We are the biomedical workshop of a hospital group. We need a remotely driven ward robot that mists disinfectant and lets staff see and talk to infectious patients from outside the room. We will build 12 a year ourselves, for our own wards.

1. Size: at most 700 x 700 mm on the floor when parked, and 1,350 mm high. At most 55 kg without liquid, as two people lift it into a van.
2. It carries 3.5 kg of water-based disinfectant and mists for at least 45 minutes on a fill.
3. It treats surfaces from 400 to 850 mm high. At table height, 750 mm, it reaches at least 150 mm past its own front edge.
4. It drives at 0.7 m/s or more, climbs 1:12 ramps and crosses 5 mm door sills, also on mopped floors. On a level wet floor it stops within 0.4 m.
5. It works 4 hours on a charge at an average of 120 W. It charges from our 3 A chargers for 25.6 V packs; their plug is a three-pole GX16.
6. Patients see a screen and can talk both ways. The camera looks at least 80 degrees to either side while the base stands still. Temperature is read without contact.
7. It never presses on a person with more than 130 N. It has an emergency stop with a separate reset. Nothing on it may drop when power is cut.
8. People will push it (150 N at 800 mm height), lean on its top (100 N) and knock whatever carries the nozzle sideways (50 N). It must neither break nor tip over.
9. One person can roll a dead robot out of a room without tools.
10. It is wiped down daily with the same disinfectant, and our technicians service it with hand tools.
11. Aim for 7,000 euros each in parts and outside work.

## Design

**Staying upright between beds**

The footprint and the 150 N push pull against each other, so I start there. I plan on 43 kg dry and 46.5 kg filled, or 456 N.

Two drive wheels at one end and a single caster at the other would keep all three on the floor without springs, but the other end would swing into beds in a turn. I put two drive wheels on the middle axis and a caster near each corner, so the robot turns about its own centre.

The skirt is 600 x 630 mm at the floor and tapers to 216 x 224 mm. The casters stand 207 mm ahead of and behind the centre, as far out as they can swivel under it. With 25 mm of trail, the nearest contact is 182 mm out. An empty robot tips at 43 x 9.81 x 182 / 800 = 96 N. Using the full 700 mm would add at most 50 mm fore and aft, which gives 122 N and is still short. I kept the room for steering here and report the miss. Omni wheels must replace the casters, 270 mm out under a base 680 mm square, skirt edge included, with low ballast to 53 kg: 53 x 9.81 x 270 / 800 = 175 N. Two 1.5 kg arms held level, 267 mm out, take 10 N off that, and the lean before the sprung tyres run out of travel takes more, so it is to be tested. Reach falls to 155 mm; tyre travel and cliff sensors need new sums.

Battery, wheel motors and control box all lie in the base. The tank stands in the torso, directly over the column.

**Grip on a mopped floor**

Rigid drive wheels between four casters would hang free as soon as the casters stand on a sill. Each wheel therefore sits on a 5 mm steel swing arm, pivoted 180 mm ahead of the axle, with 14 mm of travel down and 10 mm up. The spring (3 mm wire, 10 coils, about 7.6 N/mm) is squeezed by 25 mm to 190 N. Through its 100:180 lever that puts 106 N on the tyre, and the unit's own weight brings it to about 140 N. A stiffer spring would take more weight off the casters, which keep the robot upright in a hard stop.

Because the arms trail, braking unloads the tyres. On a wet floor (friction 0.3) the pair holds 2 x 0.3 x 140 / (1 + 0.3 x 78.5/180) = 74 N. The ramp takes 456/12 = 38 N.

Each 150 W worm gearmotor gives 9 N m, so the two push with 229 N at the 157 mm tyres. Grip is the limit, not power. At 100 rpm the robot does 0.82 m/s. The tyre's load goes through two 6202 bearings in a separate hub, so the worm box carries only torque. The track is 330 mm. At 400 mm the tyre's outer face would stand 223 mm out, where the sloping skirt is only 202 mm out at the tyre's top.

For a dead robot, two slides pull out at the rear. A 15 degree ramp lifts a pin on each arm by 9.8 mm, which raises the tyre 5.3 mm. The pin then carries about 80 N, so a greased slide pulls with roughly 40 N.

**Reaching past the skirt**

A fixed boom that reaches 150 mm ahead would make the robot over 750 mm long. Two folding arms hang inside the footprint instead. The elbow is 267 mm from the shoulder and the nozzle 228 mm further, so a level arm reaches 495 mm forward, 195 mm past the skirt.

A 1.5 kg arm, taken as if all its mass sat at the elbow, asks 1.5 x 9.81 x 0.267 = 3.9 N m. The servo I can afford gives 2.1 N m, so direct drive fails. A 15:45 tooth belt brings it to 6 N m. At the servo's 3.5 N m limit the belt pulls 293 N, and it bears 420 N.

Head and both shoulders share this joint: a hollow 6061 shaft in two 6804 bearings, 122 mm apart, with a spring brake in the servo. The worst moment is 100 N on the dome's edge, 278 mm out, which gives 28 N m and 43 MPa in the shaft. The elbow has a smaller servo behind a 15:36 tooth belt. Without a brake the 0.4 kg forearm would sink when power is cut: held level, with its weight within 100 mm of the elbow, it asks up to 0.4 N m. The servo's spring brake slips at 0.3 N m, which is 0.7 N m at the elbow, so it holds the forearm, yet a finger caught in the open knuckle can push it back.

**Liquid, leads and eyes**

The tank's two floats trip 126 mm apart, which is 2.7 l. Two nozzles at 0.025 l/min each use that in 54 minutes. A diaphragm pump feeds them at 6 bar through 6 mm hose. Leaks run to a gully in the torso, and a hose takes them out under the floor, clear of the wheels' tracks.

One harness rises through the column. The head's leads pass through the 12 mm bore of its shaft, which a pan of 90 degrees each way allows without slip rings. A conduit to each arm holds the elbow's cable and the spray hose.

Rangers sit behind a band of black acrylic that passes infrared. Above 0.3 m/s the robot drives only forward, and only where depth sensors see 0.6 m free. Cliff sensors stand ahead of the front casters and behind the rear ones, for slower moves. The controller reads the motors' current and limits the push.

**Twelve robots without moulds**

A 10,000 euro injection mould would add over 800 euros to each of the first year's robots for one shell, so the price rules moulds out.

- Waist, torso and torso lid are spun from 1.5 mm 5052 aluminium.
- Skirt, brackets and the upper arms' walls are laser-cut and bent. The skirt is about 0.4 m² of 2 mm sheet, 2.2 kg in aluminium against 6.4 kg in steel.
- The frame is welded S235 tube and plate, which is cheap and easy to repair.
- Shapes with bosses and hollows, such as the screen housing, arm ends and forearms, are printed in PA12. The control box is PETG.
- The dome is the one formed shell, ABS over a single faceted tool. Its flat facets seat the eyes, speaker and top camera.

Motors, servos, casters, pump, battery and electronics modules are bought. Only the control and torso boards are our own.

**Building and servicing**

The welded frame takes the lift slides, drive units and casters, then deck and column, skirt and floor. Battery and control box slide in from the rear. Waist, torso, tank, shoulders, neck, band and head follow upward, and the arms go on last. Later, six screws open the rear hatch, and thumb screws free the battery and the control box. A door in the back gives access to pump, strainer and belts. Six thumb screws free the dome.

**Against the brief**

1. Size: met, 603 x 630 x 1,200 mm with the hatch. Mass: 43 kg estimated, or 53 of the allowed 55 kg with the ballast, to be weighed.
2. Misting time: met by sum, 54 minutes. About 0.8 of the 3.5 kg lies outside the floats' range. The tank holds 3.5 l only to the brim: the upper float calls full at about 3.1 l, and must sit higher in a taller tank.
3. Reach: met, 195 mm. Ahead of the skirt, the nozzles reach heights from about 350 to 970 mm.
4. Speed: met, 0.82 m/s. Ramp: met by sum. Wet stop: 46.5 x 0.82² / (2 x 74) = 0.21 m, or 0.26 m at 56.5 kg with the ballast, to be tested. Sills: missed at a crawl on a wet floor, else to be tested. A square 5 mm edge asks the drive tyres for a friction of 0.38, so a wet one may stop the robot. So the controller takes sills at 0.4 m/s, and only forward: that brings 46.5 x 0.4² / 2 = 3.7 J, and lifting both tyres takes 2 x 140 x 0.005 = 1.4 J.
5. Running time: 25.6 V x 20 Ah / 120 W = 4.3 h, met by sum with a new pack. Below 94% of its capacity it falls short, so a larger one must go in: 25 Ah would do down to 75%. The charging socket is a three-pole GX16, but the lock against driving off needs a plug that bridges the third pin to minus; how your chargers are wired is still to be asked.
6. Screen, sound and thermometer: provided. Pan: met, 90 degrees each way.
7. Push: missed in part. The current limits it to 110 N, to be tested, but there is no bumper, and nothing watches the skirt's corners in a turn, so it turns slowly. A pressure-sensitive skirt edge must stop the wheels; how far it gives and how it joins the stop circuit have to be worked out with the wider base. A lowering shoulder presses with (10 + 3.9) / 0.267 = 52 N at the elbow, but passes 130 N within 107 mm of its axis, so its torque limit must come down. Emergency stop: met. A button on the back alone would be out of reach from the front, so a second one sits beside the screen; the separate reset is on the back. Elbows: met by sum, as their spring brakes hold 0.7 N m against 0.4. Shoulders: not shown, as the servo's order must still name a brake that holds 3.9 / 3 = 1.3 N m.
8. Tipping: missed. It overturns at 96 N or less and lifts a caster well before that, so it is no support for a patient. Leaning (100 N x 0.096 m) and knocking (50 N x 0.97 m) stay under the 77 N m that its weight holds. Strength: the column sees 16 MPa under 150 N, but the thin plates round the joints are to be tested, as are the elbow's printed cheeks, which take 50 x 0.228 = 11 N m from a knock.
9. Rolling a dead robot: met by sum on a flat floor. Over a 5 mm sill the raised tyres have only 0.3 mm to spare, so that is to be tested. It then has no brakes, and on a ramp one person must hold 56.5 x 9.81 / 12 = 46 N from below, ballast included. To park it there, the slides go back in: the tyres come down with their spring brakes closed, and hold 74 N even on a wet floor.
10. Wiping: coated metal and sealed bearings, to be tested. The acrylic must not be wiped with alcohol. Service with hand tools: met.
11. Price: not costed; parts and outside work have to be priced against the 7,000 euros before release. Spun, bent and printed shells, the shared joint and the bought drives serve it.

Not yet in the model that follows:

- Holding up release: wider base, skirt edge, larger battery, taller tank, the shoulders' lower torque limit and their brakes' holding torque.

design.py (build123d, millimetres) builds the pieces and their assembly, and ends with product, the parts list, where each made piece names the folder of its shop programs. Its other words: bodies: what moves as one, the first standing still; joins: how the copies of a body hold; joints: a tree, each at 0 in the pose drawn; stops: copies that meet at the end of a range; couples: gears, screws, belts and cables; followers: pushed along until they touch; rolls: how it runs on the floor; springs: their two ends; cables: drawn only; order: each copy with the way it comes from, and how far; show: about six seconds of the product at work; along: threaded on before the wire is fixed; pushed: stays until it is moved on; yearly: how many are made in a year; spec: the ratings, loads, sizes and flows of such a product; drives: what moves each axis; tools: tool points with their payload. Part 1 of 6:

FILE: design.py
"""Hospital service robot: a driven base, a torso with tank and screen, a panning head and two misting arms. +x is forward, +y is left."""
import math
from functools import cache

from build123d import *


# ---------------------------------------------------------------- pose
HEAD_PAN = 6
SHOULDER_RAISE, ELBOW_BEND = {1: -12, -1: 0}, {1: 12, -1: 50}  # left, right
SIDES = (1, -1)
CORNERS = ((1, 1), (-1, 1), (-1, -1), (1, -1))
CLEAR = {2.5: 2.9, 3: 3.4, 4: 4.5, 5: 5.5, 6: 6.6, 8: 9, 10: 10.5}  # clearance holes by thread
WIDE_HOLE = 9  # under a flanged M6 screw, where a panel meets the welded frame
EDGE_BREAK = 0.3  # on the open edges of panels that are too large or too limp to tumble
CLINCH = {4: (5.4, 7.9, 2), 5: (6.4, 8.7, 2), 6: (8.7, 11, 4)}  # self-clinching nuts by thread: hole, body, height

# ---------------------------------------------------------------- skirt and floor
SKIRT_X, SKIRT_Y, SKIRT_Z = 300, 315, 35  # half sizes at the lower edge
SKIRT_TOP_X, SKIRT_TOP_Y, SKIRT_TOP_Z = 108, 112, 254
SKIRT_T, HIP_R = 2, 27
SEAM_GAP = 0.2  # butt weld down the rear face
NOTCH_HALF, NOTCH_Z, NOTCH_SCREWS = 103, 137, (41, 114)
NOTCH_TAB_HALF, NOTCH_TAB = 10, 19  # two screwed tabs hold the notch's wall in place for its weld
UPPER_SCREW_Z, LOWER_SCREW_Z = 212, 78
UPPER_SCREWS = ((-105, 0, 105), (-93, 0, 93), (), (-93, 0, 93))  # front, left, rear, right
LOWER_SCREWS = (228, 205)  # from the middle of an end face, of a side face
REFLECTOR_W, REFLECTOR_H, REFLECTOR_T, REFLECTOR_ALONG, REFLECTOR_Z = 42, 17, 2, 78, 48
HATCH_HALF, HATCH_SHOULDER, HATCH_TOP_HALF, HATCH_H, HATCH_LAP = 112, 229, 88, 261, 18  # rear opening for battery and control box, up the slope from the lower edge
HATCH_SCREWS, SEAL_T, SEAL_FITTED = ((121, 25), (121, 140), (107, 250)), 2, 1.7
SERVICE_ACROSS, SERVICE_Z, SERVICE_PITCH = 66, 181, 31  # switch, charging socket and gauge on the hatch
FLOOR_Z, FLOOR_T, FLOOR_INSET, FLOOR_R = 30, 3, 3, 28
FLOOR_TOP = FLOOR_Z + FLOOR_T
EDGE_T, EDGE_W = 8, 16
CLIFF_X, CLIFF_Y, SENSOR_EARS = 266, 280, 37  # a sensor outboard of each caster, ahead of the front pair and behind the rear pair
VENTS_X, OUTFALL = 105, (110, -255)  # air for the motors, and the end of the drain hose, outside every wheel's track

# ---------------------------------------------------------------- frame
TUBE, TUBE_WALL, TUBE_R = 25, 1.5, 2
CASTER_X, CASTER_Y, CASTER_H, CASTER_D, CASTER_TRAIL, CASTER_ROOM = 207, 218, 100, 75, 25, 68  # as far out as they can swivel under the skirt
CASTER_STEM = (10, 16)
CORNER_T, CORNER_INNER_X, CORNER_INNER_Y, CORNER_LEG, CORNER_LEGS_AT = 4, 148, 168, 43, (189, 203)
CROSS_X, CROSS_LENGTH, CROSS_Z = 180, 440, CASTER_H + CORNER_T
STUB_LENGTH = 110  # at the rear the battery passes between two stubs
RAIL_Y, RAIL_LENGTH, RAIL_Z = 122, 372, CROSS_Z + TUBE
TRAY_Z, TRAY_T, TRAY_REAR, TRAY_FRONT, TRAY_HALF = RAIL_Z + TUBE, 3, -RAIL_LENGTH / 2, 112, 126  # the motors' leads swing clear of its front edge
TRAY_FORK = (86, 96)  # the gap between the two runners that lead the control box in from the hatch
TRAY_TOP = TRAY_Z + TRAY_T
HANGER_D, HANGER_Y, HANGER_LENGTH = 16, 55, CROSS_Z - FLOOR_TOP
DECK_TOP, DECK_T, DECK_LEG, DECK_REAR_LEG, DECK_ROOT, DECK_WING = 248, 3, 58, 14, 92, 118
PILLAR_D, PILLAR_AT, PILLAR_LENGTH = 20, 85, DECK_TOP - DECK_T - TRAY_TOP

# ---------------------------------------------------------------- wheel drives
WHEEL_D, WHEEL_W, WHEEL_Y = 157, 46, 165
AXLE_Z = WHEEL_D / 2
SWING_Y, SWING_T, SWING_PLAY = 97, 5, 0.4
SWING_DROOP, SWING_BUMP = 4.5, 3.2  # 14 down and 10 up at the wheel; the arms trail, so that driving forward presses the tyres down
SWING_FACE = SWING_Y + SWING_T
GEARBOX_HALF, GEARBOX_PCD, WORM_OFFSET, WORM_WHEEL = 34, 65, 30, (46, 14)  # size 30 worm box
GEARBOX_Y = SWING_Y - GEARBOX_HALF
HUB_FLANGE_D, HUB_FLANGE_T, HUB_D, HUB_SPIGOT_D, HUB_SPIGOT, HUB_LENGTH = 80, 7, 48, 44, 3.5, 37
B6202, B6804, B608 = (15, 35, 11, 21.4), (20, 32, 7, 23.8), (8, 22, 7, 12.5)  # bore, outside, width, inner ring
SEAT_SLIDE, SHAFT_PRESS, SEAT_GLUE = 0.02, 0.01, 0.4  # bearings are pressed onto shafts (k5), slide into metal (H7) with retaining compound, and are bonded into nylon
AXLE_START, AXLE_STEP, AXLE_STUB_D, AXLE_COLLAR_D = -69.5, -6.5, 14, 20  # along the axle, from the swing arm's outer face; the gearbox's hollow output floats on the stub
AXLE_RELIEF_D, AXLE_RELIEF = 14.7, (9, 25)
AXLE_COLLAR_END = WHEEL_Y - WHEEL_W / 2 - SWING_FACE
AXLE_END = AXLE_COLLAR_END + WHEEL_W - 0.5
KEY_W, KEY_LENGTH, KEY_DEPTH = 5, 28, 3  # DIN 6885 A
KEYS = ((-29, AXLE_STUB_D), (56, B6202[0]))  # middle of the key, shaft diameter there
CLIP12, CLIP8 = (12, 23, 1.3), (8, 16, 1)  # DIN 6799: groove, outside, thickness
PIVOT_D, BOSS_D, BOSS_BORE, BOSS_Y, BOSS_LENGTH, BUSH_FLANGE = 10, 20, 12, 92, 44, 1
CLEVIS_T, CLEVIS_W, CLEVIS_PLAY, PIN_PLAY = 3, 26, 0.5, 0.6
CLEVIS_Y = BOSS_Y + BOSS_LENGTH / 2
CLEVIS_HALF = BOSS_LENGTH / 2 + BUSH_FLANGE + CLEVIS_PLAY + CLEVIS_T
SPRING_X, SPRING_SEAT_Z, SPRING_D, SPRING_WIRE, SPRING_COILS, SPRING_FREE = 80, 66, 25, 3, 10, 83  # 140 N on a tyre and 105 N at full droop; the pair brakes with 133 N on a dry floor and 74 N on a wet one
SPRING_SHIM = (24, 17, 2)  # DIN 988; each millimetre of it puts 4 N more on the tyre
ROD_COLLAR, ROD_D, ROD_HOLE, ROD_UPPER_D, BUFFER_D, BUFFER_T, DROOP_GAP, BUMP_GAP = 3, 8, 14, 16, 18.5, 3, 8.65, 6.1  # the hole's play takes the seat's arc and the welded rod's tolerance
SPRING_FITTED = RAIL_Z - ROD_COLLAR - SPRING_SHIM[2] - SPRING_SEAT_Z
ROD_STEP_Z = SPRING_SEAT_Z + BUMP_GAP + BUFFER_T
ROD_END_Z = SPRING_SEAT_Z - SWING_T - DROOP_GAP - BUFFER_T

# ---------------------------------------------------------------- wheel lifts: pulled out at the rear, each wedges its tyre 5 off the floor
LIFT_PIN_X, LIFT_PIN_Z, LIFT_PIN_D, LIFT_PIN_LENGTH, LIFT_EYE_R = -155, 102, 10, 16, 11
LIFT_T, LIFT_STROKE, LIFT_SCREWS, WAVE_GAP, WASHER_T = 4, 90, (-48, -172), 2, 2
LIFT_BUSH_D, LIFT_BUSH_FLANGE, LIFT_BUSH_SHANK = 10, 2, LIFT_T + WASHER_T + WAVE_GAP  # the screw clamps only the bush, whose shank sets the wave washer's gap
LIFT_FRONT, LIFT_LEG, LIFT_TOP, LIFT_BAR, LIFT_FOOT_Z = 52, (-58, -45), 153, 23, 83
LIFT_RAMP, LIFT_SEAT_Z = ((-146, 87), (-70, 108)), 106.8  # tip and crest of the greased ramp: the tip passes under the pin of a loaded, worn tyre; behind the crest the pin drops into its seat
LIFT_GRIP, LIFT_GRIP_H, FINGER_X, FINGER_HOLE, FINGER_R = 60, 30, -229, 20, 13
SLEEVE_D, SLEEVE_HOLE = 10, 10.2  # welded into the rail and tapped for the slide's screws; flush on the tyre's side
LIFT_Y = RAIL_Y - TUBE / 2 - LIFT_T  # the slide's inner face

# ---------------------------------------------------------------- battery and control box
BATTERY_X, BATTERY_L, BATTERY_W, BATTERY_H, BATTERY_PLAY, BATTERY_SOCKET = -117, 130, 180, 110, 1.5, (-50, 19)
STRAP_X, STRAP_T, STRAP_W, STRAP_FOOT, STRAP_SCREW = -125, 1.5, 60, 24, 107
END_W, END_H, END_SCREWS, END_PAD, END_PAD_FITTED = 44, 40, (15, 12), 3, 2.1  # the stops before and behind the pack
BOX_X, BOX_L, BOX_W, BOX_H, BOX_WALL, BOX_LID_T = 28, 180, 140, 62, 3, 2.5
BOX_RIM, BOX_RIM_T, BOX_RIM_PLAY, BOX_GASKET_T, BOX_GASKET_FITTED = 6, 2, 0.4, 3, 2  # the lid's rim hangs over the walls and sheds drips
BOX_LIP, BOX_SCREWS, BOX_POSTS, BOX_BOSS_Z = 28, (-110, 58), (83, 63), 11
SOCKETS = {"right": (-38, 44), "service": (0, 44), "left": (38, 44), "harness": (-19, 20), "battery": (19, 20)}  # in the box's rear wall: across, up
SOCKET_D, SOCKET_BACK, SOCKET_OUT = 20, 16, 36
BOARD_AT, BOARD_L, BOARD_W, BOARD_T, BOARD_HOLES = (-8, 25), 100, 72, 1.6, (92, 64)
BOARD_TOP = TRAY_TOP + BOX_BOSS_Z + BOARD_T
DRIVERS_AT, DRIVER_SIDE, DRIVER_HOLES = ((-36, -40), (18, -40)), 50, 42
CONTACTOR_AT, FUSES_AT, UNIT_EARS = (64, -33), ((76, 28), (55, 28)), 44  # main fuse, servo fuse
PLUGS = {"switch": (-44, -23), "charger": (-34, -20), "gauge": (-34, -10), "left motor": (-44, 17), "right motor": (-31, -31), "right driver": (-11.5, -31), "harness": (7.5, -29),
         "left driver": (27, -31), "contactor": (31, -11), "right cliffs": (44, -20.5), "left cliffs": (44, -6), "battery": (43, 13)}  # on the control board

# ---------------------------------------------------------------- column, waist and torso
LID_X, LID_Y, LID_TOP, LID_LIP, LID_T, LID_SCREW_X, LID_SCREW_Y = 110, 114, 267.5, 13, 1.5, (64, 84), 100
COLUMN_D, COLUMN_WALL, FLANGE_D, FLANGE_T, FLANGE_PCD, COLUMN_WAY = 60, 2, 140, 6, 110, 50
SHELL_T = 1.5
TORSO_Z, TORSO_TOP, TORSO_R0, TORSO_R1, TORSO_CORNER = 428, 781, 117, 150, 12
WAIST_R0, WAIST_R1, WAIST_CORNER, WAIST_HOLE, WAIST_SCREW_R, WAIST_GAP = 94, 103, 5, 144, 80, 1.5
CROWN_R, CROWN_Z, CROWN_TOP, CROWN_CORNER, CROWN_HOLE = 153, 775, 824.5, 6, 220  # the torso's lid
SHELF_T, LOWER_SHELF_R, UPPER_SHELF_R, UPPER_SHELF_TOP, POST_D, POST_R = 3, 104, 128, 635, 12, 95
LOWER_SHELF_TOP = TORSO_Z + SHELL_T + SHELF_T
POST_LENGTH = UPPER_SHELF_TOP - SHELF_T - LOWER_SHELF_TOP
TANK_D, CRADLE_H, CRADLE_WAY, TANK_PAD, TANK_PAD_FITTED = 170, 20, 20, 10, 7
TANK_Z = LOWER_SHELF_TOP + CRADLE_H
TANK_H = UPPER_SHELF_TOP - SHELF_T - TANK_PAD_FITTED - TANK_Z
TANK_NECK, TANK_OUTLET, TANK_VENT, TANK_GAUGE, TANK_BOSS_H = (-46, 36), (-46, -34), (-40, -4), (36, 30), 9
HOSE_D, DRAIN_HOSE_D, FILL_HOSE_D, HOSE_SOCKET = 6, 8, 12, 9  # polyurethane hose in push-in fittings
TANK_PORTS = {"Suction": (TANK_OUTLET, 10, HOSE_D), "Overflow": (TANK_VENT, 12, DRAIN_HOSE_D), "Filling": (TANK_NECK, 16, FILL_HOSE_D)}  # place, thread, hose
PORT_H, PORT_THREAD, GAUGE_THREAD = 13, 8, 22
GULLY_R, GULLY_ANGLE, GULLY_D, GULLY_TAIL = 90, -155, 12, 22  # leaks gather here, and a hose takes them out under the floor
DRAIN_WAY_Y, DRAIN_WAY, HOSE_HOLE = -73, 15, 13  # the hose's way through the deck, and its grommets' holes
BLANK_ANGLE, BLANK_Z, BLANK_HOLE = -110, 446, 5
HARNESS_D, HARNESS_ANGLE, HARNESS_R, HARNESS_HOLE = 8, 155, 103, 20
PUMP_X, PUMP_HOLES, SUCTION_Z, STRAINER_X, STRAINER_LENGTH, STRAINER_HOLES = 86, (50, 44), 32, 12, 64, (16, -12)
DOOR_Z, DOOR_W, DOOR_H, DOOR_R, DOOR_LAP, DOOR_T, DOOR_SCREWS = 704, 110, 114, 8, 12, 4, (61, 42)  # rear opening for belts, pump and strainer
STOP_Z, RESET_Z, STOP_PAD, FILLER_ANGLE, FILLER_Z = 735, 680, 4.5, 142, 696  # on the back
FRONT_STOP_ANGLE, FRONT_STOP_Z = -45, 692  # beside the screen; on the left a shoulder's servo is in the way
FILLER_OUT, FILLER_RISE, FILLER_MOUTH, FILLER_THREAD, BREATHER_Z = 30, 44, 42, 10, 760  # the mouth lies below the breather, so an overfill spills there, outside the shell
SCREEN_X, SCREEN_Z, SCREEN_LEAN, SCREEN_W, SCREEN_H, SCREEN_R, SCREEN_LOW_R = 215, 647, 3, 134, 254, 10, 4
SCREEN_DEPTH, SCREEN_DROP, SCREEN_WALL, SCREEN_WEB = 135, 32, 3, 15
SCREEN_BLEND, SCREEN_LIP_T, SCREEN_LIP = 8, 1, 6  # its sides flow into the torso
SCREEN_SCREW_ANGLE, SCREEN_SCREW_Z, SCREEN_FOOT_Z, SCREEN_FOOT_T, SCREEN_CABLE_Z = 21, 745, 511, 4, 715
BEZEL_T, BEZEL_RIM, BEZEL_PLAY, WINDOW_W, WINDOW_H, WINDOW_UP = 3, 2, 0.4, 90, 168, 28
BEZEL_SLOT, BEZEL_SLOT_UP = (22, 2.5), 120
DISPLAY_W, DISPLAY_H, VESA = 106, 180, 75

# ---------------------------------------------------------------- the joint that head and shoulders share
PLATE_T, PLATE_BEND, BARREL_D, BARREL_LENGTH, BARREL_FLANGE_D, BARREL_FLANGE_T, BARREL_PCD = 3, 4, 48, 127, 65, 8, 55
BARREL_SPIGOT_D, BARREL_SPIGOT, BARREL_BORE, BARREL_WAY = 40, 2.5, 28, 50
SHOULDER_RANGE, ELBOW_RANGE = (-30, 90), (-20, 80)
BARREL_ANGLES = ((SHOULDER_RANGE[1] - SHOULDER_RANGE[0]) / 2 + 14.62, 142)  # the heads of the first pair of screws end a shoulder's swing
JOINT_LENGTH, JOINT_FLANGE_D, JOINT_FLANGE_T, JOINT_PCD, JOINT_PILOT_D, JOINT_PILOT, JOINT_BORE = 144, 48, 15, 36, 24, 3, 12
JOINT_END, JOINT_COLLAR_D, JOINT_RELIEF_D, JOINT_RELIEF = -31, 23.5, 19.7, (6, 118)
JOINT_KEY, JOINT_KEY_DEPTH, JOINT_KEY_Z = (6, 4, 16), 2.5, -21.5  # DIN 6885-3, low form
BELT_PITCH, BELT_W, BELT_T, PITCH_LINE = 5, 15, 2, 0.57  # 5GT, which bears 420 N
GROOVE_5GT = ((1.98, 0), (1.65, 0.12), (1.47, 0.43), (1.32, 0.99), (1.04, 1.5), (0, 1.97))  # half width and depth, along the arcs of tip, flank and root
SMALL_TEETH, JOINT_TEETH, ELBOW_TEETH, JOINT_CENTRES, ELBOW_CENTRES = 15, 45, 36, 71, 122.6
SET_SCREW_Z, PULLEY_TEETH_Z, PULLEY_W = -28, -8, 16  # from the servo's face; the two pulleys have their one flange on opposite sides
PULLEY_END = PULLEY_TEETH_Z - PULLEY_W
SERVO_W, SERVO_NEAR, SERVO_FAR, SERVO_H, SERVO_SHAFT_D, SERVO_FLAT = 40, -16, 46, 38, 8, 3.5
SERVO_BRAKE_D, SERVO_BRAKE_END, SERVO_PLUG = 30, 62, 3
SERVO_HOLES, SERVO_SLOT = ((-15, -11), (15, -11), (-15, 40), (15, 40)), 3
SHOULDER_Z, SHOULDER_Y = 745, 84
BRACKET_HALF, BRACKET_FOOT, BRACKET_SCREW_X, BRACKET_SCREW = 58, 28, 47, 19
NECK_TOP, NECK_R, NECK_SPACER_R, NECK_WAYS, NECK_WAY_D = 793, 142, 128, ((75, 98), (70, -66), (-70, -66)), 28
SPRAY_WAY = (100, 75)  # the spray hoses rise here in one piece, outboard of the boards
COMPUTER_X, COMPUTER_HOLES, COMPUTER_LIFT = 74, (49, 58), 6
USB_X, USB_Z, USB_SOCKET, ETHERNET_X, PORTS_Y = (-18.5, -0.5), (5, 12.5), (12.5, 5.1, 9), 17.5, 52.5  # two double USB-A sockets, with 30 free before them for the plugs
TORSO_BOARD_Y, TORSO_BOARD_L, TORSO_BOARD_W, TORSO_BOARD_HOLES = -65, 104, 58, (96, 50)
TORSO_PLUGS = {"head pan": (-35, 24.5), "right shoulder": (-21, 24.5), "right elbow": (-7, 24.5), "left shoulder": (7, 24.5), "left elbow": (21, 24.5), "servo supply": (35, 24),
               "harness": (-43, 9), "buttons": (-47, -11), "computer": (44, 0), "display": (34, -25), "head hub": (21, -25), "pump": (12, -25), "level": (1.5, -25),
               "front path": (40.5, -17.5), "thermometer": (15, -9.5), "rear path": (4.5, -9.5),
               **{f"ranger {k + 1}": (x, -25) for k, x in enumerate((-9.5, -28.5, -38, -19))}}  # on the torso board

# ---------------------------------------------------------------- band and front camera
RING_R, RING_T, BAND_R, BAND_T, BAND_TOP, GROOVE_DEPTH, GROOVE_PLAY = 198, 8, 195, 3, 926.5, 4, 0.25
LOWER_RING_HOLE, UPPER_RING_HOLE = CROWN_HOLE, 330
RING_TOP = CROWN_TOP + RING_T
BAND_Z = RING_TOP - GROOVE_DEPTH
UPPER_RING_Z = BAND_TOP - GROOVE_DEPTH
STANDOFF_R, STANDOFF_D, RANGER_R = 176, 10, 174
PATH_SENSOR_X, PATH_WAY_R = (235, -181), 160  # two depth sensors watch the floor ahead and behind
RING_WAY = 9  # passes a hose, or a JST GH plug of four poles, 7.5 over its corners
STOP_PIN_R, PAN_RANGE = 186, 90
STOP_PIN_ANGLE = PAN_RANGE + 2.62
CONDUIT_D, CONDUIT_ANGLE, CONDUIT_Z, CONDUIT_DROOP = 18, 60, 872, 10
CONDUIT_HOLE, CONDUIT_SPARE = 32, 45
BAND_PIN_ANGLE, BAND_PIN_D, BAND_NOTCH = 175, 3, (4, 3.5)  # keeps the band from turning
CAMERA_X, CAMERA_Z, CAMERA_TILT, CAMERA_W, CAMERA_H, CAMERA_DEPTH, CAMERA_WALL = 262, 870, 8, 140, 76, 28, 2.5
CAMERA_LENS, CAMERA_SENSOR, MODULE_HOLES, CAMERA_POSTS = -32, 36, 26, (62, 22)
DEPTH_WINDOW_X, DEPTH_WINDOW_D, LENS_STRIP_W, LENS_STRIP_LOW, CAMERA_EDGE = -20, 6, 24, -20, 3  # the small window is measured from the lens
CAMERA_BRACKET_T, CAMERA_TAIL_X, CAMERA_TAIL_W, CAMERA_TAIL_SCREWS, CAMERA_WAY = 3, 168, 90, (182, 30), 20  # a USB-A plug passes the way's grommets

# ---------------------------------------------------------------- head
DOME_EDGE, DOME_TOP, DOME_T, DOME_BLEND = 114, 1140, 2.8, 7  # the cap of a truncated icosahedron, drawn from 4 mm sheet
TO_PENTAGON, TO_HEXAGON = 2.3274 * DOME_EDGE, 2.2673 * DOME_EDGE
HEXAGON_TILT, PENTAGON_TILT, SKIRTING_TILT = 37.38, 63.43, 79.19
DOME_CENTRE, DOME_RIM = DOME_TOP - TO_PENTAGON, 923
HEAD_Z, HEAD_T = NECK_TOP + JOINT_LENGTH, 3
HEAD_TOP = HEAD_Z + HEAD_T
BLOCK_X, BLOCKS = 240, ((0, 38), (0, -38), (72, 38), (-72, -38), (144, 38), (-144, -38))  # pentagon, offset along it
EYE_ANGLE, EYE_AT, EYE_SLANT, EYE_W, EYE_H, EYE_T = 36, (16, 44), 25, 108, 88, 4
EYE_WINDOW_W, EYE_WINDOW_H, LENS_T, EYE_LEDGE, GASKET_T = 72, 46, 2, 3, 2
EYE_DISPLAY = (104, 60, 8)
TOP_CAMERA_X, TOP_CAMERA_D, TOP_CAMERA_H, TOP_BALL_D, TOP_CAMERA_TOP = 44, 76, 36, 58, 1200
SPEAKER_UP, SPEAKER_D, SPEAKER_H, GLAND_HOLE = 12, 90, 26, 16.5
HEAD_HUB_X, HEAD_HUB_HOLES = -110, 74

# ---------------------------------------------------------------- arms; heights from the shoulder, y outward from the inner face
ARM_Y, ARM_HALF, ARM_DEPTH, ARM_R, BACK_R = SHOULDER_Y + JOINT_LENGTH, 80, 72, 15, 7
ARM_TOP, ARM_BOTTOM, BACK_T, BACK_DEPTH, COVER_T = 87, -193, 3, 20, 1.5
CAP_H, CAP_HALF, CAP_DEPTH, BLOCK_H, BLOCK_TAPER, ARM_WALL, SPIGOT_H = 42, 56, 56, 38, 5, 2.5, 22
ARM_SCREW_X, ARM_SCREW_IN, COVER_SCREW_Y, ARM_PLAY = 45, 12, 40, 0.3
GUARD_H, GUARD_SLANT, GUARD_T, GUARD_WRAP = 90, 14, 2, 3
FITTING_AT, FITTING_OUT, FITTING_LEAN = (29, -32), 17, 30  # where the conduit enters the arm
FITTING_THREAD, FITTING_BORE = 20, 15  # the elbow lead's JST PH plug, 10.8 over its corners, is drawn through before the hose
ELBOW_DROP, ELBOW_Y, ELBOW_W, CHEEK_R, CHEEK_T, SLOT_BEVEL = 267, 43, 40, 32, 5, 3
ELBOW_SERVO_Y, HAT_T, HAT_HALF, HAT_FOOT, HAT_SCREWS, HAT_SPAN = 31, 2, 32, 20, (44, 26), (-22, 55)
ELBOW_PIN_HEAD, ELBOW_PIN_SLIDE, ELBOW_PIN_END, ELBOW_SPACER_D, ELBOW_SPACER_BORE = 14, 0.01, 0.3, 12, 8.2  # the pin slides through the bearings (g6), and ends short of the inner face
LUG_R, LUG_HALF, LUG_T, LUG_PLAY, ELBOW_OVERRUN = (24.5, 34), 8, 2, 0.5, 3  # a lug on the outer cheek stops the unpowered forearm just past its range
ELBOW_PULLEY_W, ELBOW_PULLEY_R, BELT_GUARD_T, BELT_GUARD_DROP = PULLEY_W + 1, 19, 3, 10
# outlines of elbow and forearm: forward, up from the elbow's axis
MOUTH_REAR, MOUTH_FRONT = (-31, -39), (73, -101)
ELBOW_OUTLINE = (MOUTH_REAR, MOUTH_FRONT, (74, -84), (69, -50), (42, -20), (31, 22), (-4, 38), (-34, 32))
FOREARM_OUTLINE = (MOUTH_REAR, (-31, -121), (-19, -183), (-5, -221), (34, -235), MOUTH_FRONT)
FOREARM_EDGE, FOREARM_LAP, FOREARM_SCREWS = 3, 24, (-56, 8)
NOZZLE_POCKET, NOZZLE_SINK = 26, 13  # room for a 16 mm socket, which is 22.3 across
HOLDER_THREAD, HOLDER_HEAD, HOLDER_TAIL, NOZZLE_INSERT = 14, 5, 22, (17, 8)


# ================================================================ places and sketches
UP, DOWN = (0, 0, 1), (0, 0, -1)
ON_TOP = (Align.CENTER, Align.CENTER, Align.MIN)
BELOW = (Align.CENTER, Align.CENTER, Align.MAX)
FLIP = Rot(180, 0, 0)


def sin(degrees):
    return math.sin(math.radians(degrees))


def cos(degrees):
    return math.cos(math.radians(degrees))


def tan(degrees):
    return math.tan(math.radians(degrees))


def at(origin, z=UP, x=None):
    return Location(Plane(origin, x_dir=x, z_dir=z))


def polar(r, angle, z=0):
    return Vector(r * cos(angle), r * sin(angle), z)


def circle_of(r, count, start=45, z=0):
    return [Pos(polar(r, start + k * 360 / count, z)) for k in range(count)]


def four(x, y, z=0):
    return [Pos(a * x, b * y, z) for a, b in CORNERS]


def pitch_r(teeth):
    """Outside radius of a toothed pulley."""
    return teeth * BELT_PITCH / math.tau - PITCH_LINE


def outline(plane, points, r=0):
    with BuildSketch(plane) as sketch:
        Polygon(*points, align=None)
        if r:
            fillet(sketch.vertices(), r)
    return sketch.sketch


def strip(plane, points, t, r):
    """Section of a bent sheet: the points are one face, and the metal lies to their left."""
    legs = [Vector(b) - Vector(a) for a, b in zip(points, points[1:])]
    with BuildSketch(plane) as sketch:
        with BuildLine():
            FilletPolyline(*points, radius=[r + t * (a.cross(b).Z > 0) for a, b in zip(legs, legs[1:])])
            offset(amount=t, side=Side.LEFT)
        make_face()
    return sketch.sketch


def chamfered(profile):
    """A turned outline (r, z) with a chamfer at each corner that has a third number."""
    points = []
    for k, corner in enumerate(profile):
        here = Vector(*corner[:2])
        ends = [here + (Vector(*profile[j % len(profile)][:2]) - here).normalized() * corner[2] for j in (k - 1, k + 1)] if len(corner) > 2 else [here]
        points += [(round(p.X, 4), round(p.Y, 4)) for p in ends]
    return points


def turned(profile):
    revolve(outline(Plane.XZ, chamfered(profile)), Axis.Z)


def holes(places, d, depth):
    """Flat-ended holes that go down from each place."""
    with Locations(*places):
        Cylinder(d / 2, depth, align=BELOW, mode=Mode.SUBTRACT)


def bosses(places, d, height):
    with Locations(*places):
        Cylinder(d / 2, height, align=ON_TOP)


PITCH = {3: 0.5, 4: 0.7, 5: 0.8, 6: 1, 8: 1.25}


def tapped(places, d, depth):
    """Blind threads; the core hole goes three pitches deeper and ends in the drill's point."""
    core, deep = round(d - PITCH[d] + 0.01, 1) / 2, depth + 3 * PITCH[d]
    tool = Solid.revolve(outline(Plane.XZ, [(0, 0), (d / 2, 0), (d / 2, -depth), (core, -depth), (core, -deep), (0, -deep - core / tan(59))]).face(), 360, Axis.Z)
    with Locations(*places):
        add(tool, mode=Mode.SUBTRACT)


def groove(clip, z, shaft_d):
    """For an E-clip that stands on z."""
    revolve(outline(Plane.XZ, [(clip[0] / 2, z), (shaft_d, z), (shaft_d, z + clip[2] + 0.05), (clip[0] / 2, z + clip[2] + 0.05)]), Axis.Z, mode=Mode.SUBTRACT)


def relief(d, seat_d, low, high):
    """Between two bearing seats."""
    revolve(outline(Plane.XZ, [(seat_d / 2, low), (seat_d / 2, high), (d / 2, high - 2), (d / 2, low + 2)]), Axis.Z, mode=Mode.SUBTRACT)


def flange(root, out, up, half, angle, t, r, leg):
    """Bends a leg away from the face `up` of a plate; root is the middle of that face's edge, and the leg's outline is (along the bend, away from it)."""
    root, out, up = Vector(root), Vector(out), Vector(up)
    along, centre = up.cross(out), root - up * (r + t)
    revolve(outline(Plane(root, along, out), [(-half, 0), (half, 0), (half, t * out.cross(along).dot(-up)), (-half, t * out.cross(along).dot(-up))]), Axis(centre, along), angle)
    normal = up * cos(angle) + out * sin(angle)
    extrude(outline(Plane(centre + normal * (r + t), -along, normal), leg), t, dir=-normal)


def skirt_face(k):
    """The outer face of the skirt, from the middle of its lower edge: 0 front, 1 left, 2 rear, 3 right."""
    low, high = (SKIRT_Y, SKIRT_TOP_Y) if k % 2 else (SKIRT_X, SKIRT_TOP_X)
    return Plane(polar(low, 90 * k, SKIRT_Z), polar(1, 90 * k + 90), polar(SKIRT_TOP_Z - SKIRT_Z, 90 * k, low - high))


def on_skirt(k, across, z):
    face = skirt_face(k)
    return Location(face) * Pos(across, (z - SKIRT_Z) / face.y_dir.Z)


def skirt_slope(k):
    return skirt_face(k).z_dir.get_angle(Vector(UP))


def under_skirt(k, z, t):
    """How far from the centre a plate with its top at z starts to bend, for its leg to lie against the skirt."""
    slope = skirt_slope(k)
    return (SKIRT_Y if k % 2 else SKIRT_X) - (z - SKIRT_Z) / tan(slope) - SKIRT_T / sin(slope) - 2 * t * tan(slope / 2)


TORSO_LEAN = (TORSO_R1 - TORSO_R0) / (TORSO_TOP - TORSO_Z)


def torso_r(z):
    return TORSO_R0 + TORSO_LEAN * (z - TORSO_Z)


def on_torso(angle, z):
    """On the torso's outside; its z points out of the wall and its y up."""
    return at(polar(torso_r(z), angle, z), polar(1, angle, -TORSO_LEAN), polar(1, angle + 90))


def facet(tilt, angle, distance):
    """A face of the dome; its y points to the crown."""
    normal = polar(sin(tilt), angle, cos(tilt))
    return Plane(Vector(0, 0, DOME_CENTRE) + normal * distance, polar(1, angle + 90), normal)


def slanted(w, h, hand):
    """An eye's outline; its top leans toward the middle of the face."""
    lean = -hand * h / 2 * tan(EYE_SLANT)
    return [(-w / 2 - lean, -h / 2), (w / 2 - lean, -h / 2), (w / 2 + lean, h / 2), (-w / 2 + lean, h / 2)]


UPPER_SKIRT_HOLES = [on_skirt(k, a, UPPER_SCREW_Z) for k in range(4) for a in UPPER_SCREWS[k]]
LOWER_SKIRT_HOLES = [on_skirt(k, s * LOWER_SCREWS[k % 2], LOWER_SCREW_Z) for k in range(4) for s in SIDES]
HATCH = on_skirt(2, 0, SKIRT_Z)
HATCH_HOLES = [Pos(s * x, y) for x, y in HATCH_SCREWS for s in SIDES]
SERVICE_HOLES = [HATCH.inverse() * on_skirt(2, SERVICE_ACROSS + k * SERVICE_PITCH, SERVICE_Z) for k in (1, 0, -1)]
NOTCH_APEX = (on_skirt(0, 0, NOTCH_Z) * Pos(0, 0, -SKIRT_T)).position
NOTCH_FOOT = (on_skirt(0, NOTCH_HALF, SKIRT_Z) * Pos(0, 0, -SKIRT_T)).position
NOTCH_RUN = Vector(NOTCH_FOOT.X - NOTCH_APEX.X, NOTCH_HALF, 0)
NOTCH_WALL = Plane((NOTCH_APEX.X, 0, 0), NOTCH_RUN, NOTCH_RUN.cross(Vector(UP)))  # the left wall's visible face
NOTCH_HOLES = [on_skirt(0, s * NOTCH_SCREWS[0], NOTCH_SCREWS[1]) for s in SIDES]
CLIFF_SENSORS = [Pos(a * CLIFF_X, b * CLIFF_Y) * Rot(0, 0, b * (90 + 45 * a)) for a, b in CORNERS]
EARS = [Pos(s * SENSOR_EARS / 2, 0) for s in SIDES]
HANGERS = [Pos(a * CROSS_X, b * (HANGER_Y if a > 0 else RAIL_Y)) for a, b in CORNERS]
STRAP_HOLES = [Pos(0, s * STRAP_SCREW) for s in SIDES]
BATTERY_ENDS = [Pos(BATTERY_X, 0) * Rot(0, 0, a) * Pos(BATTERY_L / 2 + END_PAD_FITTED, 0) for a in (0, 180)]  # front, rear
END_HOLES = [Pos(END_SCREWS[0], s * END_SCREWS[1]) for s in SIDES]
LIFT_HOLES = [at((x, TUBE / 2, 0), (0, 1, 0)) for x in LIFT_SCREWS]  # in a long rail
BOX_LIP_HOLES = [Pos(BOX_SCREWS[0], s * BOX_SCREWS[1]) for s in SIDES]
BOARD_POSTS = [Pos(*BOARD_AT) * p for p in four(BOARD_HOLES[0] / 2, BOARD_HOLES[1] / 2)]
DRIVER_POSTS = [Pos(*d) * Pos(s * DRIVER_HOLES / 2, s * DRIVER_HOLES / 2) for d in DRIVERS_AT for s in SIDES]
UNIT_POSTS = [Pos(*u) * Pos(0, s * UNIT_EARS / 2) for u in (CONTACTOR_AT, *FUSES_AT) for s in SIDES]
BOX_SOCKETS = [at((-BOX_L / 2, y, z), (-1, 0, 0), (0, 1, 0)) for y, z in SOCKETS.values()]
COLUMN_HOLES, FOOT_HOLES = (circle_of(FLANGE_PCD / 2, 4, start) for start in (0, 45))
LID_HOLES = [p for x in LID_SCREW_X for p in four(x, LID_SCREW_Y)]
WAIST_HOLES = circle_of(WAIST_SCREW_R, 4)
POSTS = circle_of(POST_R, 4)
SCREEN = at((SCREEN_X, 0, SCREEN_Z), (cos(SCREEN_LEAN), 0, -sin(SCREEN_LEAN)), (0, 1, 0))
SCREEN_HOLES, SCREEN_FOOT = [on_torso(s * SCREEN_SCREW_ANGLE, SCREEN_SCREW_Z) for s in SIDES], on_torso(0, SCREEN_FOOT_Z)
DOOR = at((-TORSO_R1, 0, DOOR_Z), (-1, 0, 0), (0, -1, 0))
DOOR_HOLES = [on_torso(180 + s * math.degrees(math.asin(DOOR_SCREWS[0] / torso_r(z))), z) for z in (DOOR_Z - DOOR_SCREWS[1], DOOR_Z + DOOR_SCREWS[1]) for s in SIDES]
STOP, RESET = (on_torso(180, z) * Pos(0, 0, STOP_PAD) for z in (STOP_Z, RESET_Z))
FILLER, BLANK, GULLY = on_torso(FILLER_ANGLE, FILLER_Z), on_torso(BLANK_ANGLE, BLANK_Z), Pos(polar(GULLY_R, GULLY_ANGLE))
FILLER_NECK, BREATHER = at((0, 0, FILLER_OUT), (0, 1, 0)), on_torso(FILLER_ANGLE, BREATHER_Z)
FRONT_STOP = on_torso(FRONT_STOP_ANGLE, FRONT_STOP_Z)
BARREL_WAYS = [at(on_torso(90 * s, SHOULDER_Z).position, (0, s, 0)) for s in SIDES]
VESA_HOLES = [Pos(0, WINDOW_UP) * p for p in four(VESA / 2, VESA / 2)]
BRACKET_FEET = four(BRACKET_SCREW_X, SHOULDER_Y - PLATE_T / 2 - BRACKET_SCREW)
BRACKET_TOPS = four(BRACKET_SCREW_X, SHOULDER_Y - PLATE_T / 2 + BRACKET_SCREW)
PUMP_FEET = [Pos(PUMP_X, 0) * p for p in four(PUMP_HOLES[0] / 2, PUMP_HOLES[1] / 2)]
STRAINER = Pos(STRAINER_X, TANK_OUTLET[1])
STRAINER_FEET = [Pos(s * STRAINER_HOLES[0], STRAINER_HOLES[1]) for s in SIDES]
BARREL_HOLES = [Pos(polar(BARREL_PCD / 2, s * angle)) for angle in BARREL_ANGLES for s in SIDES]
STOP_HOLES = [Pos(polar(BARREL_PCD / 2, s * sum(SHOULDER_RANGE) / 2, PULLEY_TEETH_Z)) for s in SIDES]  # in the large pulley, for the left and the right arm
JOINT_HOLES = circle_of(JOINT_PCD / 2, 4)
JOINT_SERVO = Pos(-JOINT_CENTRES, 0)
SERVO_FEET = [Pos(*p) for p in SERVO_HOLES]
NECK_SPACERS = circle_of(NECK_SPACER_R, 4, 0)
SPRAY_WAYS = [Pos(SPRAY_WAY[0], s * SPRAY_WAY[1]) for s in SIDES]
COMPUTER_FEET = [Pos(COMPUTER_X, 0) * p for p in four(COMPUTER_HOLES[0] / 2, COMPUTER_HOLES[1] / 2)]
TORSO_BOARD_FEET = [Pos(0, TORSO_BOARD_Y) * p for p in four(TORSO_BOARD_HOLES[0] / 2, TORSO_BOARD_HOLES[1] / 2)]
STANDOFFS = circle_of(STANDOFF_R, 6, 30)
RANGERS = [Rot(0, 0, 45 + 90 * k) * Pos(RANGER_R, 0) * Rot(0, 0, 90) for k in range(4)]
PATH_SENSORS = [at((x, 0, CROWN_TOP - under), DOWN, (0, -s, 0)) for x, s, under in zip(PATH_SENSOR_X, SIDES, (CAMERA_BRACKET_T, 0))]  # under the camera's bracket, under the lower ring
PATH_WAYS = circle_of(PATH_WAY_R, 2, 0)
BAND_PIN = Rot(0, 0, BAND_PIN_ANGLE) * Pos(BAND_R - BAND_T / 2, 0)
STOP_PINS = [Pos(polar(STOP_PIN_R, s * STOP_PIN_ANGLE)) for s in SIDES]
CAMERA = at((CAMERA_X, 0, CAMERA_Z), (cos(CAMERA_TILT), 0, sin(CAMERA_TILT)), (0, 1, 0))  # the back of the case
CAMERA_TAIL_HOLES = [Pos(CAMERA_TAIL_SCREWS[0], s * CAMERA_TAIL_SCREWS[1]) for s in SIDES]
MODULES = [Pos(x, 0) for x in (CAMERA_LENS, CAMERA_SENSOR)]
MODULE_POSTS = [m * Pos(s * MODULE_HOLES / 2, s * MODULE_HOLES / 2) for m in MODULES for s in SIDES]
MODULE_Z = CAMERA_DEPTH - 13
DOME_BLOCKS = [Rot(0, 0, angle) * Pos(BLOCK_X, y) for angle, y in BLOCKS]
EYES = {s: Location(facet(HEXAGON_TILT, s * EYE_ANGLE, TO_HEXAGON)) * Pos(s * EYE_AT[0], EYE_AT[1]) for s in SIDES}
SPEAKER = Location(facet(HEXAGON_TILT, 180, TO_HEXAGON)) * Pos(0, SPEAKER_UP)
HEAD_HUB_FEET = [Pos(HEAD_HUB_X, s * HEAD_HUB_HOLES / 2) for s in SIDES]
INNER_FACE = at((0, 0, 0), (0, -1, 0), (1, 0, 0))  # of an arm: x forward, y up, z toward the torso
ELBOW_SERVO_Z = ELBOW_CENTRES - ELBOW_DROP
HAT_HOLES = [INNER_FACE * Pos(0, ELBOW_SERVO_Z + sum(HAT_SPAN) / 2) * p for p in four(*HAT_SCREWS)]
CAP_HOLES = [INNER_FACE * Pos(s * ARM_SCREW_X, ARM_TOP - ARM_SCREW_IN) for s in SIDES]
BLOCK_HOLES = [INNER_FACE * Pos(s * ARM_SCREW_X, ARM_BOTTOM + ARM_SCREW_IN) for s in SIDES]
COVER_HOLES = [at((-ARM_HALF, COVER_SCREW_Y, z), (-1, 0, 0), (0, 1, 0)) for z in (ARM_TOP - ARM_SCREW_IN, ARM_BOTTOM + ARM_SCREW_IN)]
ELBOW_PULLEY_HOLES = circle_of(ELBOW_PULLEY_R, 3, 0)
FOREARM_HOLES = [at((MOUTH_REAR[0], s * FOREARM_SCREWS[1], FOREARM_SCREWS[0]), (-1, 0, 0), (0, 1, 0)) for s in SIDES]
TIP_REAR, TIP_FRONT = (Vector(x, 0, z) for x, z in FOREARM_OUTLINE[3:5])
TIP = at((TIP_REAR + TIP_FRONT) / 2, Vector(0, 1, 0).cross(TIP_FRONT - TIP_REAR), (0, 1, 0))
MOUTH = Plane((MOUTH_REAR[0], 0, MOUTH_REAR[1]), (0, 1, 0), (MOUTH_FRONT[1] - MOUTH_REAR[1], 0, MOUTH_REAR[0] - MOUTH_FRONT[0]))  # its z points to the tip
HOSE_INLET = at((18, 0, 28), (16, 0, 35), (0, 1, 0))


# ================================================================ base: skin
def hip(k):
    """Axis of the rounded corner after face k, at its lower and upper end."""
    a, b = skirt_face(k).z_dir, skirt_face((k + 1) % 4).z_dir
    way = a.cross(b).normalized()
    start = Vector(CORNERS[k][0] * SKIRT_X, CORNERS[k][1] * SKIRT_Y, SKIRT_Z) - (a + b) * HIP_R / (1 + a.dot(b))
    return [start + way * (z - start.Z - HIP_R * (a.Z + b.Z) / 2) / way.Z for z in (SKIRT_Z, SKIRT_TOP_Z)]


def hatch_outline(more=0, foot=0):
    """The opening, or what stands so far round it; it is open below, and ends at foot."""
    half = [(HATCH_HALF, -2 * HATCH_LAP), (HATCH_HALF, HATCH_SHOULDER), (HATCH_TOP_HALF, HATCH_H)]
    with BuildSketch() as sketch:
        add(outline(Plane.XY, half + [(-x, y) for x, y in reversed(half)], 5))
        if more:
            offset(amount=more)
        split(bisect_by=Plane.XZ.offset(-foot), keep=Keep.BOTTOM)
    return sketch.sketch


@cache
def make_skirt():
    with BuildPart() as skirt:
        for k in range(4):
            face, turn = skirt_face(k), skirt_face(k).z_dir.get_angle(skirt_face((k + 1) % 4).z_dir)
            (low, high), (last_low, last_high), n = hip(k), hip((k - 1) % 4), face.z_dir
            extrude(Face(Wire.make_polygon([p + n * HIP_R for p in (last_low, low, high, last_high)])), SKIRT_T, dir=-n)
            section = Face(Wire.make_polygon([low + n * HIP_R, high + n * HIP_R, high + n * (HIP_R - SKIRT_T), low + n * (HIP_R - SKIRT_T)]))
            revolve(section, Axis(low, high - low), turn)
        apex = (NOTCH_Z - SKIRT_Z) / skirt_face(0).y_dir.Z
        extrude(outline(skirt_face(0), [(0, apex), (-2 * NOTCH_HALF, -apex), (2 * NOTCH_HALF, -apex)]), 2 * SKIRT_T, both=True, mode=Mode.SUBTRACT)
        with BuildSketch(skirt_face(2)):
            Rectangle(SEAM_GAP, 2 * SKIRT_X + 20)
        extrude(amount=2 * SKIRT_T, both=True, mode=Mode.SUBTRACT)
        extrude(HATCH * hatch_outline(foot=-HATCH_LAP), 2 * SKIRT_T, both=True, mode=Mode.SUBTRACT)
        holes(UPPER_SKIRT_HOLES + LOWER_SKIRT_HOLES, WIDE_HOLE, SKIRT_T)
        holes([HATCH * p for p in HATCH_HOLES], CLINCH[4][0], SKIRT_T)
        holes(NOTCH_HOLES, CLEAR[3], SKIRT_T)
    return skirt.part


@cache
def make_notch_wall():
    half = NOTCH_RUN.get_angle(Vector(1, 0, 0))
    start, run, rise = SKIRT_T / tan(half), NOTCH_RUN.length, NOTCH_APEX.Z - NOTCH_FOOT.Z
    low, top = NOTCH_FOOT.Z, NOTCH_APEX.Z - rise * start / run
    edge, turn = (NOTCH_FOOT - NOTCH_APEX).normalized(), NOTCH_WALL.z_dir.get_angle(skirt_face(0).z_dir)
    tab, back, side = Plane(NOTCH_APEX + edge * edge.dot(NOTCH_HOLES[0].position - NOTCH_APEX), edge, NOTCH_WALL.z_dir), 2 * SKIRT_T * tan(turn / 2), NOTCH_TAB_HALF
    with BuildPart() as wall:
        extrude(outline(NOTCH_WALL, [(start, low), (run - 3, low), (run - 3, low + 3 * rise / run), (start, top)]), SKIRT_T, dir=-NOTCH_WALL.z_dir)
        with Locations(tab):  # the weld fills the relief on each side of the tab
            Box(2 * (side + SKIRT_T), 2 * back, 3 * SKIRT_T, mode=Mode.SUBTRACT)
        flange(tab.origin - tab.y_dir * back, tab.y_dir, tab.z_dir, side, turn, SKIRT_T, SKIRT_T, [(-side, 0), (side, 0), (side, NOTCH_TAB), (-side, NOTCH_TAB)])
        holes(NOTCH_HOLES[:1], CLEAR[3], 3 * SKIRT_T)
        mirror(about=Plane.XZ)
        section = Face(Wire.make_polygon([NOTCH_WALL.from_local_coords((start, z, n)) for z, n in ((low, 0), (top, 0), (top, -SKIRT_T), (low, -SKIRT_T))]))
        revolve(section, Axis(NOTCH_WALL.from_local_coords((start, 0, SKIRT_T)), UP), 180 - 2 * half)
    return wall.part


@cache
def make_reflector():
    with BuildPart() as reflector:
        with BuildSketch():
            RectangleRounded(REFLECTOR_W, REFLECTOR_H, 2)
        extrude(amount=REFLECTOR_T)
    return reflector.part


@cache
def make_hatch():
    low, high = ((z - SKIRT_Z - off * cos(skirt_slope(2))) / sin(skirt_slope(2)) for z, off in ((LIFT_TOP - LIFT_GRIP_H - 1.5, SEAL_FITTED + SKIRT_T), (LIFT_TOP + 1.5, SEAL_FITTED)))
    with BuildPart() as hatch:
        with BuildSketch():
            add(hatch_outline(HATCH_LAP))
            for places, d in ((HATCH_HOLES, CLEAR[5]), (SERVICE_HOLES, GLAND_HOLE)):
                with Locations(*places):
                    Circle(d / 2, mode=Mode.SUBTRACT)
            with Locations(*[(s * (LIFT_Y + LIFT_T / 2), (low + high) / 2) for s in SIDES]):  # for the grips of the wheel lifts
                RectangleRounded(LIFT_T + 3, high - low, 1, mode=Mode.SUBTRACT)
        extrude(amount=SKIRT_T)
    return hatch.part

@cache
def make_hatch_seal():
    with BuildPart() as seal:
        with BuildSketch():
            add(hatch_outline(HATCH_LAP))
            add(hatch_outline(foot=-HATCH_LAP), mode=Mode.SUBTRACT)
            with Locations(*HATCH_HOLES):
                Circle(CLEAR[4] / 2, mode=Mode.SUBTRACT)
        extrude(amount=SEAL_T)
    return seal.part


def footprint(back=0):
    """Outline of the floor, or one that stands so far inside it."""
    x, y, slope = SKIRT_X - FLOOR_INSET - back, SKIRT_Y - FLOOR_INSET - back, NOTCH_RUN.Y / NOTCH_RUN.X
    apex = NOTCH_APEX.X - FLOOR_INSET - back * math.hypot(1, 1 / slope)
    with BuildSketch() as sketch:
        Polygon((x, y), (-x, y), (-x, -y), (x, -y), (x, (apex - x) * slope), (apex, 0), (x, (x - apex) * slope), align=None)
        fillet([v for v in sketch.vertices() if abs(v.Y) > y - 1], FLOOR_R - back)
        fillet([v for v in sketch.vertices() if abs(v.Y) < y / 2], 5)
    return sketch.sketch


@cache
def make_floor():
    with BuildPart() as floor:
        with BuildSketch():
            add(footprint())
            with Locations(*four(CASTER_X, CASTER_Y)):
                Circle(CASTER_ROOM, mode=Mode.SUBTRACT)
            with GridLocations(0, 2 * WHEEL_Y, 1, 2):
                RectangleRounded(WHEEL_D - 5, WHEEL_W + 12, 8, mode=Mode.SUBTRACT)
            with GridLocations(0, 2 * GEARBOX_Y + HUB_FLANGE_T + SWING_T, 1, 2):  # gearbox and hub sink through the floor as the wheel drops
                RectangleRounded(HUB_FLANGE_D + 12, 2 * GEARBOX_HALF + HUB_FLANGE_T + SWING_T + 8, 6, mode=Mode.SUBTRACT)
            for places, d in ((HANGERS, WIDE_HOLE), ([Pos(STRAP_X, 0) * p for p in STRAP_HOLES], CLEAR[5]), ([end * p for end in BATTERY_ENDS for p in END_HOLES], CLINCH[4][0]), ([Pos(*OUTFALL)], HOSE_HOLE)):
                with Locations(*places):
                    Circle(d / 2, mode=Mode.SUBTRACT)
            with Locations(*CLIFF_SENSORS):
                SlotOverall(26, 10, mode=Mode.SUBTRACT)
                with Locations(*EARS):
                    Circle(3 / 2, mode=Mode.SUBTRACT)
            with Locations((VENTS_X, 0)), GridLocations(16, 0, 6, 1):
                SlotOverall(170, 8, rotation=90, mode=Mode.SUBTRACT)
        extrude(amount=FLOOR_T)
    return floor.part


@cache
def make_floor_edge():
    with BuildPart() as edge:
        with BuildSketch():
            add(footprint())
            add(footprint(EDGE_W), mode=Mode.SUBTRACT)
        extrude(amount=EDGE_T)
    return edge.part


@cache
def make_deck_lid():
    bend = 2 * LID_T
    with BuildPart() as lid:
        with BuildSketch():
            Rectangle(2 * (LID_X - bend), 2 * (LID_Y - bend))
            Circle(WAIST_HOLE / 2, mode=Mode.SUBTRACT)
            with Locations(*LID_HOLES, *WAIST_HOLES):
                Circle(CLEAR[4] / 2, mode=Mode.SUBTRACT)
        extrude(amount=-LID_T)
        for k in range(4):
            out, half = (LID_Y - bend, LID_X - bend - 0.5) if k % 2 else (LID_X - bend, LID_Y - bend - 0.5)
            flange(polar(out, 90 * k), polar(1, 90 * k), UP, half, 90, LID_T, LID_T, [(-half, 0), (half, 0), (half, LID_LIP - bend), (-half, LID_LIP - bend)])
    return lid.part


# ================================================================ base: frame
def square_tube(length):
    with BuildPart() as tube:
        with BuildSketch(Plane.YZ):
            RectangleRounded(TUBE, TUBE, TUBE_R)
            RectangleRounded(TUBE - 2 * TUBE_WALL, TUBE - 2 * TUBE_WALL, TUBE_R - TUBE_WALL, mode=Mode.SUBTRACT)
        extrude(amount=length / 2, both=True)
    return tube.part


@cache
def make_cross_rail():
    return square_tube(CROSS_LENGTH)


@cache
def make_stub_rail():
    return square_tube(STUB_LENGTH)


@cache
def make_long_rail():
    with BuildPart() as rail:
        add(square_tube(RAIL_LENGTH))
        holes(LIFT_HOLES, SLEEVE_HOLE, TUBE)
    return rail.part


@cache
def make_tray():
    with BuildPart() as tray:
        with BuildSketch():
            with Locations(((TRAY_REAR + TRAY_FRONT) / 2, 0)):
                RectangleRounded(TRAY_FRONT - TRAY_REAR, 2 * TRAY_HALF, 6)
            with Locations((TRAY_REAR, 0)):
                RectangleRounded(2 * TRAY_FORK[0], TRAY_FORK[1], 10, mode=Mode.SUBTRACT)
            with Locations((BOX_X, 0)):
                RectangleRounded(140, 116, 15, mode=Mode.SUBTRACT)
                with Locations(*BOX_LIP_HOLES):
                    Circle(CLINCH[4][0] / 2, mode=Mode.SUBTRACT)
            with Locations(*four(PILLAR_AT, PILLAR_AT)):
                Circle(CLEAR[8] / 2, mode=Mode.SUBTRACT)
        extrude(amount=TRAY_T)
    return tray.part


CORNER = Pos(CASTER_X, CASTER_Y, CROSS_Z)  # the front left caster's axis, on top of its plate


@cache
def make_corner_plate_a():
    """Front left and rear right: it carries a caster, and its two legs take the skirt's lower screws."""
    x0, y0 = CORNER_INNER_X - CASTER_X, CORNER_INNER_Y - CASTER_Y
    x1, y1 = under_skirt(0, CROSS_Z, CORNER_T) - CASTER_X, under_skirt(1, CROSS_Z, CORNER_T) - CASTER_Y
    half, wing = 22, 17
    with BuildPart() as plate:
        extrude(outline(Plane.XY, [(x0, y0), (x1, y0), (x1, y1 - 10), (x1 - 10, y1), (x0, y1)]), CORNER_T, dir=DOWN)
        flange((x1, CORNER_LEGS_AT[1] - CASTER_Y, 0), (1, 0, 0), UP, half, skirt_slope(0), CORNER_T, CORNER_T, [(-half, 0), (half, 0), (half, CORNER_LEG), (-half - wing, CORNER_LEG), (-half - wing, 28)])
        flange((CORNER_LEGS_AT[0] - CASTER_X, y1, 0), (0, 1, 0), UP, half, skirt_slope(1), CORNER_T, CORNER_T, [(-half, 0), (half, 0), (half + wing - 6, 28), (half + wing - 6, CORNER_LEG), (-half, CORNER_LEG)])
        holes([Pos()], CLEAR[CASTER_STEM[0]], CORNER_T)
        holes([CORNER.inverse() * p for p in (LOWER_SKIRT_HOLES[0], LOWER_SKIRT_HOLES[3])], CLINCH[6][0], SKIRT_T + CORNER_T + 1)
    return plate.part


@cache
def make_corner_plate_b():
    return mirror(make_corner_plate_a(), Plane.XZ)


@cache
def make_deck():
    x, y = (under_skirt(k, DECK_TOP, DECK_T) for k in (0, 1))
    root, wing = DECK_ROOT, DECK_WING
    with BuildPart() as deck:
        with BuildSketch():
            Rectangle(2 * x, 2 * y)
            chamfer(vertices(), x - root - 2)
            Circle(COLUMN_WAY / 2, mode=Mode.SUBTRACT)
            with Locations(*four(PILLAR_AT, PILLAR_AT), *FOOT_HOLES):
                Circle(CLEAR[8] / 2, mode=Mode.SUBTRACT)
            with Locations(*LID_HOLES):
                Circle(CLINCH[4][0] / 2, mode=Mode.SUBTRACT)
            with Locations((0, DRAIN_WAY_Y)):
                Circle(DRAIN_WAY / 2, mode=Mode.SUBTRACT)
        extrude(amount=-DECK_T)
        for k in range(4):
            leg = [(wing, 40), (wing, DECK_LEG), (-wing, DECK_LEG), (-wing, 40)] if UPPER_SCREWS[k] else [(root, DECK_REAR_LEG), (-root, DECK_REAR_LEG)]
            flange(polar(y if k % 2 else x, 90 * k), polar(1, 90 * k), UP, root, skirt_slope(k), DECK_T, DECK_T, [(-root, 0), (root, 0), *leg])
        holes([Pos(0, 0, -DECK_TOP) * p for p in UPPER_SKIRT_HOLES], CLINCH[6][0], SKIRT_T + DECK_T + 1)
    return deck.part


def rod_profile(d, length):
    return [(0, 0), (d / 2, 0, 0.5), (d / 2, length, 0.5), (0, length)]


HANGER_PROFILE, HANGER_THREAD = rod_profile(HANGER_D, HANGER_LENGTH), (6, 14)
PILLAR_PROFILE, PILLAR_THREAD = rod_profile(PILLAR_D, PILLAR_LENGTH), (8, 18)
SLEEVE_PROFILE, SLEEVE_THREAD = rod_profile(SLEEVE_D, TUBE), (6, 14)


@cache
def make_rail_sleeve():
    with BuildPart() as insert:
        turned(SLEEVE_PROFILE)
        tapped([Pos(0, 0, TUBE)], *SLEEVE_THREAD)
    return insert.part


@cache
def make_hanger():
    with BuildPart() as hanger:
        turned(HANGER_PROFILE)
        tapped([FLIP], *HANGER_THREAD)
    return hanger.part


@cache
def make_pillar():
    with BuildPart() as pillar:
        turned(PILLAR_PROFILE)
        tapped([FLIP, Pos(0, 0, PILLAR_LENGTH)], *PILLAR_THREAD)
    return pillar.part


@cache
def make_clevis():
    drop = CROSS_Z - AXLE_Z
    leg = drop + CLEVIS_W / 2
    with BuildPart() as clevis:
        extrude(strip(Plane.YZ, [(CLEVIS_HALF, -leg), (CLEVIS_HALF, 0), (-CLEVIS_HALF, 0), (-CLEVIS_HALF, -leg)], CLEVIS_T, CLEVIS_T), CLEVIS_W / 2, both=True)
        chamfer(clevis.edges().filter_by(Axis.Y).group_by(Axis.Z)[0], 5)
        holes([at((0, CLEVIS_HALF, -drop), (0, 1, 0))], PIVOT_D + 0.2, 2 * CLEVIS_HALF)
    return clevis.part


ROD_LENGTH, ROD_THREAD = RAIL_Z - ROD_END_Z, (5, 14)
ROD_PROFILE = [(0, 0), (ROD_D / 2, 0, 0.5), (ROD_D / 2, ROD_STEP_Z - ROD_END_Z), (ROD_UPPER_D / 2, ROD_STEP_Z - ROD_END_Z, 0.5), (ROD_UPPER_D / 2, ROD_LENGTH - ROD_COLLAR),
               (SPRING_D / 2, ROD_LENGTH - ROD_COLLAR, 0.3), (SPRING_D / 2, ROD_LENGTH, 0.3), (0, ROD_LENGTH)]
